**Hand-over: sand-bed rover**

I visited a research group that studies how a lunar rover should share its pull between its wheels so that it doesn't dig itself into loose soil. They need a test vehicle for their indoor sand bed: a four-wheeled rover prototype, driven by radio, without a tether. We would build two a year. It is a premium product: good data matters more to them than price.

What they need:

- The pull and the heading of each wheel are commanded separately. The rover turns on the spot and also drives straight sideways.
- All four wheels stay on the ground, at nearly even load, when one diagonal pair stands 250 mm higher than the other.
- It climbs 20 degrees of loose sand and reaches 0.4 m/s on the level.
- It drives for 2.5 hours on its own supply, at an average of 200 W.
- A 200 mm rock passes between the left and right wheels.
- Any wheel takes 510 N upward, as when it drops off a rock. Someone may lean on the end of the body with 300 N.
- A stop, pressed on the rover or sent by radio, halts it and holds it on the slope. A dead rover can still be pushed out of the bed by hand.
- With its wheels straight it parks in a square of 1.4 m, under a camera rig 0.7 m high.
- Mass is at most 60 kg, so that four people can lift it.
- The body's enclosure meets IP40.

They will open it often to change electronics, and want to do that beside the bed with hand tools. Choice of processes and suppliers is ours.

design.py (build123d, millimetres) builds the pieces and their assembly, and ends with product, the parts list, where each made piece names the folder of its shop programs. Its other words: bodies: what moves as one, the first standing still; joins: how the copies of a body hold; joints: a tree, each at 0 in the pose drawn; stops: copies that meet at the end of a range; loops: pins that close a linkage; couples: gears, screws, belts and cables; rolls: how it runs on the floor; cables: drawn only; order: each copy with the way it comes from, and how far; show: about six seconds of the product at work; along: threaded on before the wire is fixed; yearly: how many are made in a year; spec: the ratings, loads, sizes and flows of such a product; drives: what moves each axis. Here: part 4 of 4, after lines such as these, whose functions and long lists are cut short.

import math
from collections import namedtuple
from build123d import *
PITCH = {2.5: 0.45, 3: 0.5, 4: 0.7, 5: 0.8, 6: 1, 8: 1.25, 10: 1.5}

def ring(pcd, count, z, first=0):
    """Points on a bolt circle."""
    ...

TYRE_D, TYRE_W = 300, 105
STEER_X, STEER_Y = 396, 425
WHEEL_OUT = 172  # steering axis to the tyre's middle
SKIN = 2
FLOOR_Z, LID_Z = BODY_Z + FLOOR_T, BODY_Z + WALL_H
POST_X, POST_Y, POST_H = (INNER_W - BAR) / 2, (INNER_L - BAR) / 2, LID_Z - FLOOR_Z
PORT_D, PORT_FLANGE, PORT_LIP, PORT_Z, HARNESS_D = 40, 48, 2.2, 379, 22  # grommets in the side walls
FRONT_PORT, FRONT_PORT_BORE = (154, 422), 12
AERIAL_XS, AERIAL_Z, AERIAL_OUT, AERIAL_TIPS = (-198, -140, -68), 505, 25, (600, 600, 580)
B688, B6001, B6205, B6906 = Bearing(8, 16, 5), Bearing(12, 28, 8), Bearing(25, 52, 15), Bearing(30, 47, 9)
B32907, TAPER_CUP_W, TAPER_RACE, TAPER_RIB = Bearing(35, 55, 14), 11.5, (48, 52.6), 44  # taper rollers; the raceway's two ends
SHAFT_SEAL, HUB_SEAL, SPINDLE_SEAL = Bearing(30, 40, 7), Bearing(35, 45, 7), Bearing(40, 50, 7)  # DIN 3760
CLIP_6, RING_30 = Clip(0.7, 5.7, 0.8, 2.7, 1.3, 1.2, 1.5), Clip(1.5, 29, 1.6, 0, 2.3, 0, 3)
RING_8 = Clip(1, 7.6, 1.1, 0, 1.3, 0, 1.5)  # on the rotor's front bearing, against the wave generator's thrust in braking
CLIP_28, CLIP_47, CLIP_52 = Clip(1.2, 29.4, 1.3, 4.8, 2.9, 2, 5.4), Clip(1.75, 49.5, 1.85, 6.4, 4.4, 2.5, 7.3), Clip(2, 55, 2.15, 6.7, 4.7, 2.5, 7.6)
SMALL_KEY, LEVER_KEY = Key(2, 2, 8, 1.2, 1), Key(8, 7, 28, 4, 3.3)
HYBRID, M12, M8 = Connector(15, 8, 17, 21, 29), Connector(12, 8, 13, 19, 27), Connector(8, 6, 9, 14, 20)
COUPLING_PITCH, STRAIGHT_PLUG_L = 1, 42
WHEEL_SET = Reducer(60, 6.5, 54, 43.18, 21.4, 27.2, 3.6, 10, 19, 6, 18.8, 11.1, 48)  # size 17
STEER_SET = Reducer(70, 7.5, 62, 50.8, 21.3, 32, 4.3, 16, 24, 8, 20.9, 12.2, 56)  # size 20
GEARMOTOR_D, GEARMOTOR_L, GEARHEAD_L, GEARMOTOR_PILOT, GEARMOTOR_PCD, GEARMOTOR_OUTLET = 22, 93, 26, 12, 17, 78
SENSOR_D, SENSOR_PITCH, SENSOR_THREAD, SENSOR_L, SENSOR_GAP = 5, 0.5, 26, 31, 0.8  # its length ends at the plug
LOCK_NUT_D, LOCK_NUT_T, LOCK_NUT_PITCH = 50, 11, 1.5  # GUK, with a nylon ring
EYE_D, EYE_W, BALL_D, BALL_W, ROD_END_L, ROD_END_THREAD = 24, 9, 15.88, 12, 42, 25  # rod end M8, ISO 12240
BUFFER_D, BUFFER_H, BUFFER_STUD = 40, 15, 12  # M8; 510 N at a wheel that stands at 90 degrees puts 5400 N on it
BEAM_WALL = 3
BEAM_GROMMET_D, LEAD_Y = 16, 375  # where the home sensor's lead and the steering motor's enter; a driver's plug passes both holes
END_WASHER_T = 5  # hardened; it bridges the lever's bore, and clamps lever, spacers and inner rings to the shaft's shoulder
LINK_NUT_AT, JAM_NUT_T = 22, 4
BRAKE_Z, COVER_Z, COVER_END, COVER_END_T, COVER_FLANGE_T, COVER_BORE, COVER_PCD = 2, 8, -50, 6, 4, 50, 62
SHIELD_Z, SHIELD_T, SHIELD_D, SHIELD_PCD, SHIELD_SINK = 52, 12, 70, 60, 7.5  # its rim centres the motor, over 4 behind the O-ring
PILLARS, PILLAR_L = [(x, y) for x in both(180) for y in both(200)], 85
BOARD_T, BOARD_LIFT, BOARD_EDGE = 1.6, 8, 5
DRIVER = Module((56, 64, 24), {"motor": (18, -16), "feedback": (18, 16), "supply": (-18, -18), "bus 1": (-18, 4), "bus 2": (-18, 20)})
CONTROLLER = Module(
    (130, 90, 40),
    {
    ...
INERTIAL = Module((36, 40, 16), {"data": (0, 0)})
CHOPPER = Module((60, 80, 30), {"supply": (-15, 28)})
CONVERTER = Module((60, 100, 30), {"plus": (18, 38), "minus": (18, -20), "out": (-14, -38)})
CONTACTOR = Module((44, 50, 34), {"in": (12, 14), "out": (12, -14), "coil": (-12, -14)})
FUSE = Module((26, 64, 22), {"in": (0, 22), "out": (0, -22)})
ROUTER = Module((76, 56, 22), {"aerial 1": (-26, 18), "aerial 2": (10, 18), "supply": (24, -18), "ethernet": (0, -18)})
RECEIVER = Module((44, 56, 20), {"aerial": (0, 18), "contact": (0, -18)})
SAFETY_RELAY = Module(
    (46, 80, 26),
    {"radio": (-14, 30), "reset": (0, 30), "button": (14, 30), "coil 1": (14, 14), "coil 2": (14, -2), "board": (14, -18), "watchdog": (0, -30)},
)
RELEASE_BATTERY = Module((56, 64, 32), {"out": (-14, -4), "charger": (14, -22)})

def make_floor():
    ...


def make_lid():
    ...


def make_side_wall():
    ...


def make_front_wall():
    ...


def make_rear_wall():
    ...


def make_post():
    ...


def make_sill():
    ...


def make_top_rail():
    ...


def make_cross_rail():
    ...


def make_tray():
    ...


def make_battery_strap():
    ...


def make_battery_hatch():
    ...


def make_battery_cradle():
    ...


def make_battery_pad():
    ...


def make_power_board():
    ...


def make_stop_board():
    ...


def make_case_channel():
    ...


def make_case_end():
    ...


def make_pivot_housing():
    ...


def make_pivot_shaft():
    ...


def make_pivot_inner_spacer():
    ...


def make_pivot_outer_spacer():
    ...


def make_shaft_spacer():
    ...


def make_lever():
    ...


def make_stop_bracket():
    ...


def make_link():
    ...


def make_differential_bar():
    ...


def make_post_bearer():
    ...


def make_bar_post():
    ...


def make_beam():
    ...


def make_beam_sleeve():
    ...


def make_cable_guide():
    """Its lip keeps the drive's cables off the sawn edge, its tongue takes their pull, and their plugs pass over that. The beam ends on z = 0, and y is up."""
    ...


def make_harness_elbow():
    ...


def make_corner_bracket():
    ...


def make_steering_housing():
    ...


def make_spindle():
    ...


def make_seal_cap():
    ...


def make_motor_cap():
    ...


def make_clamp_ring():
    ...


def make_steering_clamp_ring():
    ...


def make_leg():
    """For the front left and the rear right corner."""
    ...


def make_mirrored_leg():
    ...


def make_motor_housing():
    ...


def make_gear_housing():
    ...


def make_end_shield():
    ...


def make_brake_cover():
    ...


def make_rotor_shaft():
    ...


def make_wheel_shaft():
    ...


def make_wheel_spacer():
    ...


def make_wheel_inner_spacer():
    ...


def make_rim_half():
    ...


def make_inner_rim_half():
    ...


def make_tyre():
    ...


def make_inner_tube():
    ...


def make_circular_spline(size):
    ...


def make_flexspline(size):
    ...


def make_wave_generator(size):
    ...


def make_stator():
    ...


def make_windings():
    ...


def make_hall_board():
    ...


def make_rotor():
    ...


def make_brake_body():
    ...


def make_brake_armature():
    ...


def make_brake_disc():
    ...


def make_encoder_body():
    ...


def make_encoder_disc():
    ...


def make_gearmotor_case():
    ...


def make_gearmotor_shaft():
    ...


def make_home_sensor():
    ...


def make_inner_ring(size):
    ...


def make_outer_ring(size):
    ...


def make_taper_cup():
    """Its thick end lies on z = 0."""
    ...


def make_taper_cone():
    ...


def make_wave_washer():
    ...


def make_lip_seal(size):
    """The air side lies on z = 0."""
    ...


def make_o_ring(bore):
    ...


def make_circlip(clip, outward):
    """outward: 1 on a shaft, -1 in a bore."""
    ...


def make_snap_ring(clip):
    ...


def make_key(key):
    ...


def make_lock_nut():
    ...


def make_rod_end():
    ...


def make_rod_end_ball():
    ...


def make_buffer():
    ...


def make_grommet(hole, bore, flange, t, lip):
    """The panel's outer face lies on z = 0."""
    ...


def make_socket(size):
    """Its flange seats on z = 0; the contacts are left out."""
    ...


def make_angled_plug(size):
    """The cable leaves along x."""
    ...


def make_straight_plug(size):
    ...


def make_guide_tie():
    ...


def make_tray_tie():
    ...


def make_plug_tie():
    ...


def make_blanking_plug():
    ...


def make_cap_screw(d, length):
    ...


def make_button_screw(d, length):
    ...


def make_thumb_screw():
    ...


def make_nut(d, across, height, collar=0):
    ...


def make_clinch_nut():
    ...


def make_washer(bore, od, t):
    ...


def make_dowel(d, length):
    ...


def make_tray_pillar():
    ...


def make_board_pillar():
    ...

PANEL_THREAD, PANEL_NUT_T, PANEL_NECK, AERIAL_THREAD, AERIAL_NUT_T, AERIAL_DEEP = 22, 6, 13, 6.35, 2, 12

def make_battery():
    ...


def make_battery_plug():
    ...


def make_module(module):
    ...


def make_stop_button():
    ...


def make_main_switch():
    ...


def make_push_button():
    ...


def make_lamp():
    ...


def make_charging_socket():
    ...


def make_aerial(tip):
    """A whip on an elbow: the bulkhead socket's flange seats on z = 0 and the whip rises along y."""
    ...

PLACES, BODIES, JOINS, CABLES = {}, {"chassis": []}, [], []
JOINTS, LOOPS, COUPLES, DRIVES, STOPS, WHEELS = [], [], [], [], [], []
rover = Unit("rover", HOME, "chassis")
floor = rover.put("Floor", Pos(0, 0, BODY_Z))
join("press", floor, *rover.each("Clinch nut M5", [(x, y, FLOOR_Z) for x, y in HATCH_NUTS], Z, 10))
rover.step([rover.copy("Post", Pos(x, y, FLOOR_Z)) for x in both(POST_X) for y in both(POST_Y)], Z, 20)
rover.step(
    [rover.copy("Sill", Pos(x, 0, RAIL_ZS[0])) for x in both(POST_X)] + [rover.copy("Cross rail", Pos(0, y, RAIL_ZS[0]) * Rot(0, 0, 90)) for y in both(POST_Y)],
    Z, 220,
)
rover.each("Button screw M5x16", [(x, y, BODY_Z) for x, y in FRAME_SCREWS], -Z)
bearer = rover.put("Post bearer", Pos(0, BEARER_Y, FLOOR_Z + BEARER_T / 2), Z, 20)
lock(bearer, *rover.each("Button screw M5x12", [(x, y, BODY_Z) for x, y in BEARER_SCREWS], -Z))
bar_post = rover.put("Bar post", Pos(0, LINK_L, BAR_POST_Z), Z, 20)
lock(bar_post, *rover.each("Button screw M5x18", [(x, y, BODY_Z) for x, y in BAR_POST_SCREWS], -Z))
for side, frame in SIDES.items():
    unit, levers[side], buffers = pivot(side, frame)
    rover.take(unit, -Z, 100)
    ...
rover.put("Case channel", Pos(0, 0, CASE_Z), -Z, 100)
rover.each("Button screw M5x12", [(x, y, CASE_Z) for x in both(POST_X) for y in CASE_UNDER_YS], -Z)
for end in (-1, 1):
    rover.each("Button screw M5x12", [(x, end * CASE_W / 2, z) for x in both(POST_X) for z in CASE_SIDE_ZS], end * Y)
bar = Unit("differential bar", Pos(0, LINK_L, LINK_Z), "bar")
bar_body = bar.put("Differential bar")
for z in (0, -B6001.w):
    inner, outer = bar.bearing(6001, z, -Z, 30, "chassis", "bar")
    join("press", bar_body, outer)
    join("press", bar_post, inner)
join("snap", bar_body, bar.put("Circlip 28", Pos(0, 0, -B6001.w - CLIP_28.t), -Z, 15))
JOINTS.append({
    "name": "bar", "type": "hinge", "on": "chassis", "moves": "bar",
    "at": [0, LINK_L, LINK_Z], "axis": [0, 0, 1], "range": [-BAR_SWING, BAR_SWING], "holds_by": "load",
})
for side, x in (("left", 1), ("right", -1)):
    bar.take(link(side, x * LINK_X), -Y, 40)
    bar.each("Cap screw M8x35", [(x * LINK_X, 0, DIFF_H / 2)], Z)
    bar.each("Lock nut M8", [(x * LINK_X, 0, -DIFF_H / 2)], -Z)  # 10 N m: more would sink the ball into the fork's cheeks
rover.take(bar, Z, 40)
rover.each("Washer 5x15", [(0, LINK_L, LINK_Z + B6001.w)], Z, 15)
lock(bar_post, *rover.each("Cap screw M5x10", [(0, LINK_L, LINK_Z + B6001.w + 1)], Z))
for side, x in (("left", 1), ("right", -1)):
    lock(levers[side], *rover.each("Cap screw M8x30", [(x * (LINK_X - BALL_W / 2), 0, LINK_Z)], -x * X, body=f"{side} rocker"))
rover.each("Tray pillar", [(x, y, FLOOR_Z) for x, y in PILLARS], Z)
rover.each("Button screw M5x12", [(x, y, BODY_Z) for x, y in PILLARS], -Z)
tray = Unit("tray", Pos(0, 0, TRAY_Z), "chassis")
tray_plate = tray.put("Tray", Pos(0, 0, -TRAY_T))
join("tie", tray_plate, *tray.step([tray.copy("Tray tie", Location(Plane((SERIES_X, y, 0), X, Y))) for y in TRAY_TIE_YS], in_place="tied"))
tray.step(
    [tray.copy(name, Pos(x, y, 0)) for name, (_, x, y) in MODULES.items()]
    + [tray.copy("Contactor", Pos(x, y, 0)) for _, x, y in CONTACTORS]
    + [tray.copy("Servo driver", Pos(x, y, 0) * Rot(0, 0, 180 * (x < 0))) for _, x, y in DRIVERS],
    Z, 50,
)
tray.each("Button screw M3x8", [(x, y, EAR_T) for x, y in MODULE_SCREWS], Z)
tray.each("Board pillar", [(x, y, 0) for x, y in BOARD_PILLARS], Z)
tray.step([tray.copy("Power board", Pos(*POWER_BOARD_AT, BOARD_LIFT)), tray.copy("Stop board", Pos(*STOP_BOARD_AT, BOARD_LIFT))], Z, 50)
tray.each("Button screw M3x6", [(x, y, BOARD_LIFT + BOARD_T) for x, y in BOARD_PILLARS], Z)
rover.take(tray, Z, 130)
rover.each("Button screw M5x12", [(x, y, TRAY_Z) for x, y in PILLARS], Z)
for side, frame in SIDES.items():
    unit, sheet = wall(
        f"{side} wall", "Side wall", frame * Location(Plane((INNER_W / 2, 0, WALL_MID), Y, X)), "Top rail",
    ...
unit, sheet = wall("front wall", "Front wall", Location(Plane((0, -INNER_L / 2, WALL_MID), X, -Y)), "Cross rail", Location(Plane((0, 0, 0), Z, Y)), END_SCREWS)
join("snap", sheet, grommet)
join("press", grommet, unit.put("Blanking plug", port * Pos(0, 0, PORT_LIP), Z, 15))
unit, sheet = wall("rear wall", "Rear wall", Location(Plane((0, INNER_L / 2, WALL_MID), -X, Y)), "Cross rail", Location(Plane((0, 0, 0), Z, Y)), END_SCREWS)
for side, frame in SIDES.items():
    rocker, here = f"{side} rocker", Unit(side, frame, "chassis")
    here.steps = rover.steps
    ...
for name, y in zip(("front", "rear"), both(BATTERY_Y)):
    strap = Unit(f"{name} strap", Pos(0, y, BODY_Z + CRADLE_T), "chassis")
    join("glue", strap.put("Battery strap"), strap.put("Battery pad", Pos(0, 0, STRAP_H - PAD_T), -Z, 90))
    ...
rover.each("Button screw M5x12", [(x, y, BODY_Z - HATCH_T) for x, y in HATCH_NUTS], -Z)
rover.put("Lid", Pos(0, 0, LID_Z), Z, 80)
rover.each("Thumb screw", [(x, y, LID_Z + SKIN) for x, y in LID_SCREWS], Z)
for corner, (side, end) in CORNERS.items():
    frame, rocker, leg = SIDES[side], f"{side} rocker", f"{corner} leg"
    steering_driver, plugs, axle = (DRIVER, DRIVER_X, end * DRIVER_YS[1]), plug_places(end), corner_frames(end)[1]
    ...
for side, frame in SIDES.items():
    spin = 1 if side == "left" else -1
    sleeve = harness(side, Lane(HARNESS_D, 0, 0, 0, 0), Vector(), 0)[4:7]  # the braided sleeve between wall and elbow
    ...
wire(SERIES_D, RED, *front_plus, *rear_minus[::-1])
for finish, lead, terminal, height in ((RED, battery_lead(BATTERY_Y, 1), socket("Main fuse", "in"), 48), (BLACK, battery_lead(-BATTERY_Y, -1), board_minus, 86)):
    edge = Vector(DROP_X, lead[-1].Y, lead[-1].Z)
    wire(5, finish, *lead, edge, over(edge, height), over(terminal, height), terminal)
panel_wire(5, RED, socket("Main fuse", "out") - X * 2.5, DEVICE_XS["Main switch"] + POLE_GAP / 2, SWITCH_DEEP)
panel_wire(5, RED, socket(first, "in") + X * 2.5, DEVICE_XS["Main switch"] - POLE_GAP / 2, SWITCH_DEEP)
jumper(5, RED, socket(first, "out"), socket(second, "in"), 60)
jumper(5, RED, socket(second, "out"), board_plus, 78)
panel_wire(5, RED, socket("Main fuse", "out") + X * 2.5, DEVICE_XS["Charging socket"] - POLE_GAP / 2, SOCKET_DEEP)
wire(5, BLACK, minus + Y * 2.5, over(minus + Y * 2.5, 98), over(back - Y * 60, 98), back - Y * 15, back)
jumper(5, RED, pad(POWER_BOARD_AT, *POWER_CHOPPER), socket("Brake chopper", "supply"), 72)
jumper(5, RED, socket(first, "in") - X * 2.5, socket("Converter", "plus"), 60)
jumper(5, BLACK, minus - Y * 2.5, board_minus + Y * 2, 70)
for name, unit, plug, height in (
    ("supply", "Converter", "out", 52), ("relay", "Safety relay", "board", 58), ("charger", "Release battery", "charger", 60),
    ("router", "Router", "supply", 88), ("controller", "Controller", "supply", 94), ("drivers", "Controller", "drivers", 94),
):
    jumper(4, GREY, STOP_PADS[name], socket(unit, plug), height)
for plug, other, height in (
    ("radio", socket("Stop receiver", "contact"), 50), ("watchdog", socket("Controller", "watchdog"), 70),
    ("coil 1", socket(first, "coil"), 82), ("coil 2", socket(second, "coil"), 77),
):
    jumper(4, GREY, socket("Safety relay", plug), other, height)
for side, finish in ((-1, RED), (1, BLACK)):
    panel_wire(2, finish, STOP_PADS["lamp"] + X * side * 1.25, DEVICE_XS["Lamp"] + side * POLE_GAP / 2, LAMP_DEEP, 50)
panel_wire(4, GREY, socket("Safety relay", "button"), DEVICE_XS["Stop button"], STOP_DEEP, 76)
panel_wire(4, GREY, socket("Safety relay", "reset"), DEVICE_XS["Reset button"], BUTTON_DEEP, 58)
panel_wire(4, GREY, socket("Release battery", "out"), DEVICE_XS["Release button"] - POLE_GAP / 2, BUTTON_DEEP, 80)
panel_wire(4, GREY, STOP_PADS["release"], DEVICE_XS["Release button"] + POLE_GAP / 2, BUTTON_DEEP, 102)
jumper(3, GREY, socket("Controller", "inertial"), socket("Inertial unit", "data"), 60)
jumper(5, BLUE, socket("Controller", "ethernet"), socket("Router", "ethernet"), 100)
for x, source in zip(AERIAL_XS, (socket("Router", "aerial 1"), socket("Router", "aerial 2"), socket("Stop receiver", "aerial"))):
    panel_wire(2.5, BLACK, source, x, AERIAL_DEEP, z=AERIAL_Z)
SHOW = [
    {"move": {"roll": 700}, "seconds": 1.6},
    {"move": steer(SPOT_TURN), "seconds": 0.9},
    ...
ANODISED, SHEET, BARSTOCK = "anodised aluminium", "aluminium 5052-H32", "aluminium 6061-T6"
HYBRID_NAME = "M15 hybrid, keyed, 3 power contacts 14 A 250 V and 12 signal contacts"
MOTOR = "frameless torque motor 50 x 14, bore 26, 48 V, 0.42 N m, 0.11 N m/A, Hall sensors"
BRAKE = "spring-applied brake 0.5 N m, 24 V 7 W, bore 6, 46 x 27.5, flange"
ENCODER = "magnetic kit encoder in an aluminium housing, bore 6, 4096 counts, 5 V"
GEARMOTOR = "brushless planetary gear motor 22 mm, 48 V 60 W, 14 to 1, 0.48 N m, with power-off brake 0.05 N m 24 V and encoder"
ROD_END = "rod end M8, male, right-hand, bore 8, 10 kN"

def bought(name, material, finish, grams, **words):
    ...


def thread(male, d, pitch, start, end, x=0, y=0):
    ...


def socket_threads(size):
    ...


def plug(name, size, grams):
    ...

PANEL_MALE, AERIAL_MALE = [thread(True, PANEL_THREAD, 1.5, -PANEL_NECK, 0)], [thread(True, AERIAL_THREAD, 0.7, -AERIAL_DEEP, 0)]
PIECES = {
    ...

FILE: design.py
    "Windings": bought(MOTOR, "copper, potted", "copper", 43),
    "Hall board": bought(MOTOR, "copper wire in ptfe, glass-epoxy board", "green", 2),
    "Rotor": bought(MOTOR, "steel ring with neodymium magnets", "nickel", 49),
    "Brake": bought(BRAKE, "mild steel S235", "zinc steel", 178),
    "Brake armature": bought(BRAKE, "mild steel S235", "grey steel", 29),
    "Brake disc": bought(BRAKE, "steel hub, aluminium disc with linings", "black linings", 13),
    "Encoder": bought(ENCODER, "aluminium", "black anodised aluminium", 19),
    "Encoder disc": bought(ENCODER, "aluminium with a magnet ring", "aluminium", 5),
    "Steering motor": bought(
        GEARMOTOR, "steel", "grey steel", 220, threads=[thread(False, 2.5, PITCH[2.5], 0, 5, x, y) for x, y, _ in ring(GEARMOTOR_PCD, 4, 0, 45)]
    ),
    "Steering motor shaft": bought(GEARMOTOR, "steel C45", "steel", 8),
    "Home sensor": bought(
        "inductive proximity sensor M5 x 0.5, 24 V, range 1.5 mm, with M8 connector", "stainless steel", "stainless steel", 6,
        threads=[thread(True, SENSOR_D, SENSOR_PITCH, 0, SENSOR_THREAD), thread(True, M8.thread, COUPLING_PITCH, SENSOR_L, SENSOR_L + M8.reach)],
    ),
    "Sensor nut": {"bought": "ISO4035 M5x0.5"},
    "Lock nut": bought(
        "self-locking slotted shaft nut GUK M35 x 1.5 with nylon ring, 50 x 11", "steel C45", "zinc steel", 65,
        threads=[thread(False, B32907.bore, LOCK_NUT_PITCH, 0, LOCK_NUT_T)],
    ),
    "Seal 30x40x7": bought("rotary shaft seal 30 x 40 x 7, type AS, nbr", "rubber", "black rubber", 8),
    "Seal 35x45x7": bought("rotary shaft seal 35 x 45 x 7, type AS, nbr", "rubber", "black rubber", 9),
    "Seal 40x50x7": bought("rotary shaft seal 40 x 50 x 7, type AS, nbr", "rubber", "black rubber", 10),
    "O-ring 50": {"bought": "ORING 50x1.5"},
    "O-ring 70": {"bought": "ORING 70x1.5"},
    "Motor socket": bought(f"circular panel socket {HYBRID_NAME}, thread M16 x 1.5, with leads", "brass", "nickel", 22, threads=socket_threads(HYBRID)),
    "Feedback socket": bought("circular panel socket M12 A, 8 pins, 30 V 2 A, thread M16 x 1.5, with leads", "brass", "nickel", 18, threads=socket_threads(M12)),
    "Wheel motor plug": plug(f"circular cable plug {HYBRID_NAME}, angled", HYBRID, 26),
    "Steering motor plug": plug(f"circular cable plug {HYBRID_NAME}, straight", HYBRID, 23),
    "Feedback plug": plug("moulded cable plug M12 A, 8 pins, 30 V 2 A, angled", M12, 14),
    "Sensor plug": plug("moulded cable plug M8 A, 3 pins, 60 V 3 A, angled", M8, 5),
    "Guide tie": bought("cable tie 2.5 x 100, nylon, 80 N", "pa66", "black plastic", 0.2, flexible=True),
    "Tray tie": bought("cable tie 2.5 x 80, nylon, 80 N", "pa66", "black plastic", 0.2, flexible=True),
    "Plug tie": bought("cable tie 2.5 x 160, nylon, 80 N", "pa66", "black plastic", 0.3, flexible=True),
    "Circlip 6": bought("shaft circlip DIN 471 6 x 0.7, groove 5.7 x 0.8", "spring steel", "blackened spring steel", 0.14, flexible=True),
    "Snap ring 8": bought("shaft snap ring without lugs SW 8 x 1, groove 7.6 x 1.1", "spring steel", "blackened spring steel", 0.27, flexible=True),
    "Snap ring 30": bought("shaft snap ring without lugs SW 30 x 1.5, groove 29 x 1.6", "spring steel", "blackened spring steel", 2.6, flexible=True),
    "Circlip 28": bought("bore circlip DIN 472 28 x 1.2, groove 29.4 x 1.3", "spring steel", "blackened spring steel", 1.8, flexible=True),
    "Circlip 47": bought("bore circlip DIN 472 47 x 1.75, groove 49.5 x 1.85", "spring steel", "blackened spring steel", 6.5, flexible=True),
    "Circlip 52": bought("bore circlip DIN 472 52 x 2, groove 55 x 2.15", "spring steel", "blackened spring steel", 8.8, flexible=True),
    "Key 2x2x8": bought("parallel key DIN6885 A 2 x 2 x 8, steel C45", "steel C45", "bright steel", 0.24),
    "Key 8x7x28": bought("parallel key DIN6885 A 8 x 7 x 28, steel C45", "steel C45", "bright steel", 11.6),
    "Washer 10x30": bought("thick hardened washer M10, 10.5 x 30 x 5, steel C45, 40 to 45 HRC", "steel C45", "blackened steel", 24),
    "Washer 5x15": bought("large or penny washer ISO7093 M5, 15 x 1, zinc steel", "zinc steel", "zinc steel", 1.2),

    "Rod end": bought(ROD_END, "zinc steel", "zinc steel", 21.7, threads=[thread(True, 8, PITCH[8], -ROD_END_L, ROD_END_THREAD - ROD_END_L)]),
    "Rod end ball": bought(ROD_END, "bearing steel", "chrome", 10.3),
    "Buffer": bought(
        "polyurethane stop buffer 40 x 15, 90 Shore A, stud M8 x 12, 9000 N", "polyurethane rubber", "black rubber", 45,
        threads=[thread(True, 8, PITCH[8], 0, -BUFFER_STUD)],
    ),
    "Wall grommet": bought("slit rubber grommet for a 40 mm hole, bore 22, 2 mm panel", "rubber", "black rubber", 10, flexible=True),
    "Front grommet": bought("rubber grommet for a 40 mm hole, bore 12, 2 mm panel", "rubber", "black rubber", 12, flexible=True),
    "Blanking plug": bought("blanking plug for a 12 mm bore", "pa6", "light grey plastic", 1),
    "Beam grommet": bought("slit rubber grommet for a 16 mm hole, bore 7, flange 19, 3 mm wall", "rubber", "black rubber", 2, flexible=True),
    "Thumb screw": bought(
        "knurled thumb screw M5 x 10, tall head 12 x 18", "stainless steel 303", "stainless steel", 15, threads=[thread(True, 5, PITCH[5], 0, -10)]
    ),
    "Tray pillar": bought(
        "hexagon standoff M5 x 85, 10 across flats, aluminium", "aluminium", "aluminium", 19,
        threads=[thread(False, 5, PITCH[5], 0, 12), thread(False, 5, PITCH[5], PILLAR_L, PILLAR_L - 12)],
    ),
    "Board pillar": bought(
        "male-female hexagon standoff M3 x 8 + 6, 5.5 across flats, brass", "brass", "brass", 1.8,
        threads=[thread(True, 3, PITCH[3], 0, -6), thread(False, 3, PITCH[3], BOARD_LIFT, BOARD_LIFT - 6)],
    ),
    "Battery": bought("LiFePO4 battery 25.6 V 12 Ah, 40 A, with protection board, thermistor and keyed socket", "abs case", "dark blue plastic", 3200),
    "Battery plug": bought("keyed battery plug XT60, 2 poles, 60 A", "pa66", "yellow plastic", 5),
    "Release battery": bought("LiFePO4 buffer pack 25.6 V 0.6 Ah, fused, with 24 V charger, protection board and thermistor", "abs case", "dark blue plastic", 190),
    "Servo driver": bought(
        "brushless servo driver 48 V (70 V at most), 5 A, 15 A peak, CAN, with terminals that pass the brake supply on", "aluminium", "dark grey paint", 110
    ),
    "Controller": bought("real-time controller 24 V 10 W, two CAN ports, two watchdog contacts and a brake contact 2 A", "aluminium", "grey paint", 450),
    "Inertial unit": bought("inertial measurement unit 5 V 0.5 W", "aluminium", "orange paint", 45),
    "Brake chopper": bought("shunt regulator with resistor, 60 V, 50 W on a metal plate", "aluminium", ANODISED, 220),
    "Converter": bought("dc converter 48 V (75 V at most) to 24 V, 100 W, fused input", "aluminium", ANODISED, 260),
    "Contactor": bought("dc contactor 80 V 50 A with precharge and mirror contact, coil 24 V 3 W", "pa6", "black plastic", 150),
    "Safety relay": bought(
        "safety relay 24 V 3 W, three two-channel inputs with short-circuit test, monitored reset, feedback loop, 4 NO contacts 6 A", "pa6", "yellow plastic", 160
    ),
    "Main fuse": bought("bolt-down fuse 40 A 70 V in a covered holder", "pa6", "black plastic", 45),
    "Router": bought("wireless router 24 V 5 W", "aluminium", "white paint", 140),
    "Stop receiver": bought("radio stop receiver 24 V 1 W with two safety contacts", "abs", "yellow plastic", 70),
    "Stop button": bought("emergency stop button 22 mm, 40 mm head, twist release, 2 NC, 24 V 3 A", "pa6", "red plastic", 56, threads=PANEL_MALE),
    "Reset button": bought("push button 22 mm, momentary, 1 NO, 24 V 3 A", "pa6", "blue plastic", 30, threads=PANEL_MALE),
    "Release button": bought("push button 22 mm, momentary, 2 NO, 24 V 3 A", "pa6", "black plastic", 38, threads=PANEL_MALE),
    "Main switch": bought("battery isolator switch 60 V 50 A, 22 mm", "pa6", "black plastic", 70, threads=PANEL_MALE),
    "Lamp": bought("LED pilot lamp 22 mm, 24 V 0.5 W", "pc", "orange plastic", 18, threads=PANEL_MALE),
    "Charging socket": bought("charging socket 22 mm, 2 poles, 60 V 10 A, fused, with cap", "pa6", "black plastic", 25, threads=PANEL_MALE),
    "Panel nut": bought("panel nut M22 x 1.5", "pa6", "grey plastic", 4, threads=[thread(False, PANEL_THREAD, 1.5, 0, PANEL_NUT_T)]),
    "Aerial": bought("whip aerial 2.4 GHz on an SMA bulkhead elbow", "brass in tpe", "black plastic", 20, threads=AERIAL_MALE),
    "Stop aerial": bought("whip aerial 920 MHz on an SMA bulkhead elbow", "brass in tpe", "black plastic", 17, threads=AERIAL_MALE),
    "Aerial nut": bought("SMA bulkhead nut 1/4-36", "brass", "brass", 0.5, threads=[thread(False, AERIAL_THREAD, 0.7, 0, AERIAL_NUT_T)]),
}


def placed(piece, shape):
    return [place * shape for place in PLACES[piece]]


if __name__ == "__main__":
    assembly = Compound(children=[
        *placed("Floor", make_floor()),  # Floor
        *placed("Post", make_post()),  # Post
        *placed("Sill", make_sill()),  # Sill
        *placed("Cross rail", make_cross_rail()),  # Cross rail
        *placed("Buffer", make_buffer()),  # Buffer
        *placed("Post bearer", make_post_bearer()),  # Post bearer
        *placed("Bar post", make_bar_post()),  # Bar post
        *placed("Pivot housing", make_pivot_housing()),  # Pivot housing
        *placed("Seal 30x40x7", make_lip_seal(SHAFT_SEAL)),  # Seal 30x40x7
        *placed("Bearing 6205 inner ring", make_inner_ring(B6205)),  # Bearing 6205 inner ring
        *placed("Bearing 6205 outer ring", make_outer_ring(B6205)),  # Bearing 6205 outer ring
        *placed("Pivot shaft", make_pivot_shaft()),  # Pivot shaft
        *placed("Pivot outer spacer", make_pivot_outer_spacer()),  # Pivot outer spacer
        *placed("Pivot inner spacer", make_pivot_inner_spacer()),  # Pivot inner spacer
        *placed("Case end", make_case_end()),  # Case end
        *placed("Stop bracket", make_stop_bracket()),  # Stop bracket
        *placed("Shaft spacer", make_shaft_spacer()),  # Shaft spacer
        *placed("Lever", make_lever()),  # Lever
        *placed("Case channel", make_case_channel()),  # Case channel
        *placed("Differential bar", make_differential_bar()),  # Differential bar
        *placed("Bearing 6001 inner ring", make_inner_ring(B6001)),  # Bearing 6001 inner ring
        *placed("Bearing 6001 outer ring", make_outer_ring(B6001)),  # Bearing 6001 outer ring
        *placed("Link", make_link()),  # Link
        *placed("Rod end", make_rod_end()),  # Rod end
        *placed("Rod end ball", make_rod_end_ball()),  # Rod end ball
        *placed("Battery hatch", make_battery_hatch()),  # Battery hatch
        *placed("Battery cradle", make_battery_cradle()),  # Battery cradle
        *placed("Battery", make_battery()),  # Battery
        *placed("Battery plug", make_battery_plug()),  # Battery plug
        *placed("Battery strap", make_battery_strap()),  # Battery strap
        *placed("Battery pad", make_battery_pad()),  # Battery pad
        *placed("Tray pillar", make_tray_pillar()),  # Tray pillar
        *placed("Tray", make_tray()),  # Tray
        *placed("Tray tie", make_tray_tie()),  # Tray tie
        *placed("Controller", make_module(CONTROLLER)),  # Controller
        *placed("Inertial unit", make_module(INERTIAL)),  # Inertial unit
        *placed("Brake chopper", make_module(CHOPPER)),  # Brake chopper
        *placed("Converter", make_module(CONVERTER)),  # Converter
        *placed("Contactor", make_module(CONTACTOR)),  # Contactor
        *placed("Main fuse", make_module(FUSE)),  # Main fuse
        *placed("Router", make_module(ROUTER)),  # Router
        *placed("Stop receiver", make_module(RECEIVER)),  # Stop receiver
        *placed("Safety relay", make_module(SAFETY_RELAY)),  # Safety relay
        *placed("Release battery", make_module(RELEASE_BATTERY)),  # Release battery
        *placed("Servo driver", make_module(DRIVER)),  # Servo driver
        *placed("Board pillar", make_board_pillar()),  # Board pillar
        *placed("Power board", make_power_board()),  # Power board
        *placed("Stop board", make_stop_board()),  # Stop board
        *placed("Side wall", make_side_wall()),  # Side wall
        *placed("Top rail", make_top_rail()),  # Top rail
        *placed("Wall grommet", make_grommet(PORT_D, HARNESS_D, PORT_FLANGE, SKIN, PORT_LIP)),  # Wall grommet
        *placed("Front wall", make_front_wall()),  # Front wall
        *placed("Front grommet", make_grommet(PORT_D, FRONT_PORT_BORE, PORT_FLANGE, SKIN, PORT_LIP)),  # Front grommet
        *placed("Blanking plug", make_blanking_plug()),  # Blanking plug
        *placed("Rear wall", make_rear_wall()),  # Rear wall
        *placed("Stop button", make_stop_button()),  # Stop button
        *placed("Reset button", make_push_button()),  # Reset button
        *placed("Release button", make_push_button()),  # Release button
        *placed("Main switch", make_main_switch()),  # Main switch
        *placed("Lamp", make_lamp()),  # Lamp
        *placed("Charging socket", make_charging_socket()),  # Charging socket
        *placed("Aerial", make_aerial(AERIAL_TIPS[0])),  # Aerial
        *placed("Stop aerial", make_aerial(AERIAL_TIPS[2])),  # Stop aerial
        *placed("Panel nut", make_nut(PANEL_THREAD, 27, PANEL_NUT_T)),  # Panel nut
        *placed("Aerial nut", make_nut(AERIAL_THREAD, 8, AERIAL_NUT_T)),  # Aerial nut
        *placed("Beam", make_beam()),  # Beam
        *placed("Beam grommet", make_grommet(BEAM_GROMMET_D, 7, 19, BEAM_WALL, 2)),  # Beam grommet
        *placed("Harness elbow", make_harness_elbow()),  # Harness elbow
        *placed("Cable guide", make_cable_guide()),  # Cable guide
        *placed("Guide tie", make_guide_tie()),  # Guide tie
        *placed("Black beam sleeve", make_beam_sleeve()),  # Black beam sleeve
        *placed("Seal cap", make_seal_cap()),  # Seal cap
        *placed("Seal 40x50x7", make_lip_seal(SPINDLE_SEAL)),  # Seal 40x50x7
        *placed("Spindle", make_spindle()),  # Spindle
        *placed("Bearing 32907 inner ring", make_taper_cone()),  # Bearing 32907 inner ring
        *placed("Bearing 32907 outer ring", make_taper_cup()),  # Bearing 32907 outer ring
        *placed("Lock nut", make_lock_nut()),  # Lock nut
        *placed("Motor cap", make_motor_cap()),  # Motor cap
        *placed("Steering motor", make_gearmotor_case()),  # Steering motor
        *placed("Steering motor shaft", make_gearmotor_shaft()),  # Steering motor shaft
        *placed("Steering motor plug", make_straight_plug(HYBRID)),  # Steering motor plug
        *placed("Wave generator", make_wave_generator(WHEEL_SET)),  # Wave generator
        *placed("Steering wave generator", make_wave_generator(STEER_SET)),  # Steering wave generator
        *placed("Steering housing", make_steering_housing()),  # Steering housing
        *placed("Flexspline", make_flexspline(WHEEL_SET)),  # Flexspline
        *placed("Steering flexspline", make_flexspline(STEER_SET)),  # Steering flexspline
        *placed("Clamp ring", make_clamp_ring()),  # Clamp ring
        *placed("Steering clamp ring", make_steering_clamp_ring()),  # Steering clamp ring
        *placed("Circular spline", make_circular_spline(WHEEL_SET)),  # Circular spline
        *placed("Steering circular spline", make_circular_spline(STEER_SET)),  # Steering circular spline
        *placed("Home sensor", make_home_sensor()),  # Home sensor
        *placed("Sensor nut", make_nut(SENSOR_D, 8, 2.5)),  # Sensor nut
        *placed("Sensor plug", make_angled_plug(M8)),  # Sensor plug
        *placed("Corner bracket", make_corner_bracket()),  # Corner bracket
        *placed("Leg", make_leg()),  # Leg
        *placed("Mirrored leg", make_mirrored_leg()),  # Mirrored leg
        *placed("Rotor shaft", make_rotor_shaft()),  # Rotor shaft
        *placed("Rotor", make_rotor()),  # Rotor
        *placed("End shield", make_end_shield()),  # End shield
        *placed("Bearing 688 inner ring", make_inner_ring(B688)),  # Bearing 688 inner ring
        *placed("Bearing 688 outer ring", make_outer_ring(B688)),  # Bearing 688 outer ring
        *placed("Wave washer", make_wave_washer()),  # Wave washer
        *placed("Motor housing", make_motor_housing()),  # Motor housing
        *placed("Stator", make_stator()),  # Stator
        *placed("Windings", make_windings()),  # Windings
        *placed("Hall board", make_hall_board()),  # Hall board
        *placed("Brake", make_brake_body()),  # Brake
        *placed("Brake armature", make_brake_armature()),  # Brake armature
        *placed("Brake disc", make_brake_disc()),  # Brake disc
        *placed("Encoder", make_encoder_body()),  # Encoder
        *placed("Encoder disc", make_encoder_disc()),  # Encoder disc
        *placed("O-ring 50", make_o_ring(COVER_BORE)),  # O-ring 50
        *placed("Brake cover", make_brake_cover()),  # Brake cover
        *placed("Feedback socket", make_socket(M12)),  # Feedback socket
        *placed("Feedback plug", make_angled_plug(M12)),  # Feedback plug
        *placed("Motor socket", make_socket(HYBRID)),  # Motor socket
        *placed("Wheel motor plug", make_angled_plug(HYBRID)),  # Wheel motor plug
        *placed("Plug tie", make_plug_tie()),  # Plug tie
        *placed("Gear housing", make_gear_housing()),  # Gear housing
        *placed("Seal 35x45x7", make_lip_seal(HUB_SEAL)),  # Seal 35x45x7
        *placed("Bearing 6906 inner ring", make_inner_ring(B6906)),  # Bearing 6906 inner ring
        *placed("Bearing 6906 outer ring", make_outer_ring(B6906)),  # Bearing 6906 outer ring
        *placed("Wheel shaft", make_wheel_shaft()),  # Wheel shaft
        *placed("Wheel spacer", make_wheel_spacer()),  # Wheel spacer
        *placed("Wheel inner spacer", make_wheel_inner_spacer()),  # Wheel inner spacer
        *placed("O-ring 70", make_o_ring(SHIELD_D)),  # O-ring 70
        *placed("Beam sleeve", make_beam_sleeve()),  # Beam sleeve
        *placed("Tyre", make_tyre()),  # Tyre
        *placed("Inner tube", make_inner_tube()),  # Inner tube
        *placed("Rim half", make_rim_half()),  # Rim half
        *placed("Inner rim half", make_inner_rim_half()),  # Inner rim half
        *placed("Lid", make_lid()),  # Lid
        *placed("Thumb screw", make_thumb_screw()),  # Thumb screw
        *placed("Black cap screw M6x16", make_cap_screw(6, 16)),  # Black cap screw M6x16
        *placed("Black cap screw M6x45", make_cap_screw(6, 45)),  # Black cap screw M6x45
        *placed("Black cap screw M8x16", make_cap_screw(8, 16)),  # Black cap screw M8x16
        *placed("Button screw M3x6", make_button_screw(3, 6)),  # Button screw M3x6
        *placed("Button screw M3x8", make_button_screw(3, 8)),  # Button screw M3x8
        *placed("Button screw M4x12", make_button_screw(4, 12)),  # Button screw M4x12
        *placed("Button screw M5x12", make_button_screw(5, 12)),  # Button screw M5x12
        *placed("Button screw M5x16", make_button_screw(5, 16)),  # Button screw M5x16
        *placed("Button screw M5x18", make_button_screw(5, 18)),  # Button screw M5x18
        *placed("Cap screw M10x20", make_cap_screw(10, 20)),  # Cap screw M10x20
        *placed("Cap screw M2.5x8", make_cap_screw(2.5, 8)),  # Cap screw M2.5x8
        *placed("Cap screw M3x10", make_cap_screw(3, 10)),  # Cap screw M3x10
        *placed("Cap screw M3x12", make_cap_screw(3, 12)),  # Cap screw M3x12
        *placed("Cap screw M3x20", make_cap_screw(3, 20)),  # Cap screw M3x20
        *placed("Cap screw M3x35", make_cap_screw(3, 35)),  # Cap screw M3x35
        *placed("Cap screw M4x25", make_cap_screw(4, 25)),  # Cap screw M4x25
        *placed("Cap screw M5x10", make_cap_screw(5, 10)),  # Cap screw M5x10
        *placed("Cap screw M5x20", make_cap_screw(5, 20)),  # Cap screw M5x20
        *placed("Cap screw M5x30", make_cap_screw(5, 30)),  # Cap screw M5x30
        *placed("Cap screw M5x45", make_cap_screw(5, 45)),  # Cap screw M5x45
        *placed("Cap screw M6x20", make_cap_screw(6, 20)),  # Cap screw M6x20
        *placed("Cap screw M6x30", make_cap_screw(6, 30)),  # Cap screw M6x30
        *placed("Cap screw M6x45", make_cap_screw(6, 45)),  # Cap screw M6x45
        *placed("Cap screw M8x30", make_cap_screw(8, 30)),  # Cap screw M8x30
        *placed("Cap screw M8x35", make_cap_screw(8, 35)),  # Cap screw M8x35
        *placed("Circlip 28", make_circlip(CLIP_28, -1)),  # Circlip 28
        *placed("Circlip 47", make_circlip(CLIP_47, -1)),  # Circlip 47
        *placed("Circlip 52", make_circlip(CLIP_52, -1)),  # Circlip 52
        *placed("Circlip 6", make_circlip(CLIP_6, 1)),  # Circlip 6
        *placed("Clinch nut M5", make_clinch_nut()),  # Clinch nut M5
        *placed("Dowel 4x12", make_dowel(4, 12)),  # Dowel 4x12
        *placed("Dowel 5x12", make_dowel(5, 12)),  # Dowel 5x12
        *placed("Jam nut M8", make_nut(8, 13, JAM_NUT_T)),  # Jam nut M8
        *placed("Key 2x2x8", make_key(SMALL_KEY)),  # Key 2x2x8
        *placed("Key 8x7x28", make_key(LEVER_KEY)),  # Key 8x7x28
        *placed("Lock nut M6", make_nut(6, 10, 5.2, 1.8)),  # Lock nut M6
        *placed("Lock nut M8", make_nut(8, 13, 6.8, 2.4)),  # Lock nut M8
        *placed("Snap ring 30", make_snap_ring(RING_30)),  # Snap ring 30
        *placed("Snap ring 8", make_snap_ring(RING_8)),  # Snap ring 8
        *placed("Strong screw M3x12", make_cap_screw(3, 12)),  # Strong screw M3x12
        *placed("Strong screw M5x16", make_cap_screw(5, 16)),  # Strong screw M5x16
        *placed("Washer 10x30", make_washer(10.5, 30, END_WASHER_T)),  # Washer 10x30
        *placed("Washer 5x15", make_washer(5.3, 15, 1)),  # Washer 5x15
    ])

product = {
    "name": "Four-wheeled lunar rover prototype",
    "yearly": 2,
    "pieces": PIECES,
    "bodies": BODIES,
    "joins": JOINS,
    "joints": JOINTS,
    "loops": LOOPS,
    "couples": COUPLES,
    "stops": STOPS,
    "drives": DRIVES,
    "rolls": {"along": [0, -1, 0], "wheels": WHEELS},
    "cables": CABLES,
    "order": rover.steps,
    "show": SHOW,
    "spec": {
        "grams": 60000,
        "size": [2 * (STEER_X + WHEEL_OUT) + TYRE_W, 2 * STEER_Y + TYRE_D, max(AERIAL_TIPS)],
        "ip": 40,  # for an indoor sand bed
        "volts": 51,
        "watts": 200,  # on sand, at cruising speed
        "run_hours": 2.5,
        "loads": [
            {"on": "Tyre-1", "newtons": 510, "way": [0, 0, 1]},  # three times its share of the 68.7 kg, off a rock
            {"on": "Lid-1", "newtons": 300, "way": [0, 0, -1], "at": [0, -POST_Y, LID_Z + SKIN]},  # someone leans on the body's end
            {"joint": "front left wheel", "newton_metres": 54},
            {"joint": "front left steering", "newton_metres": 77},
        ],
    },
}
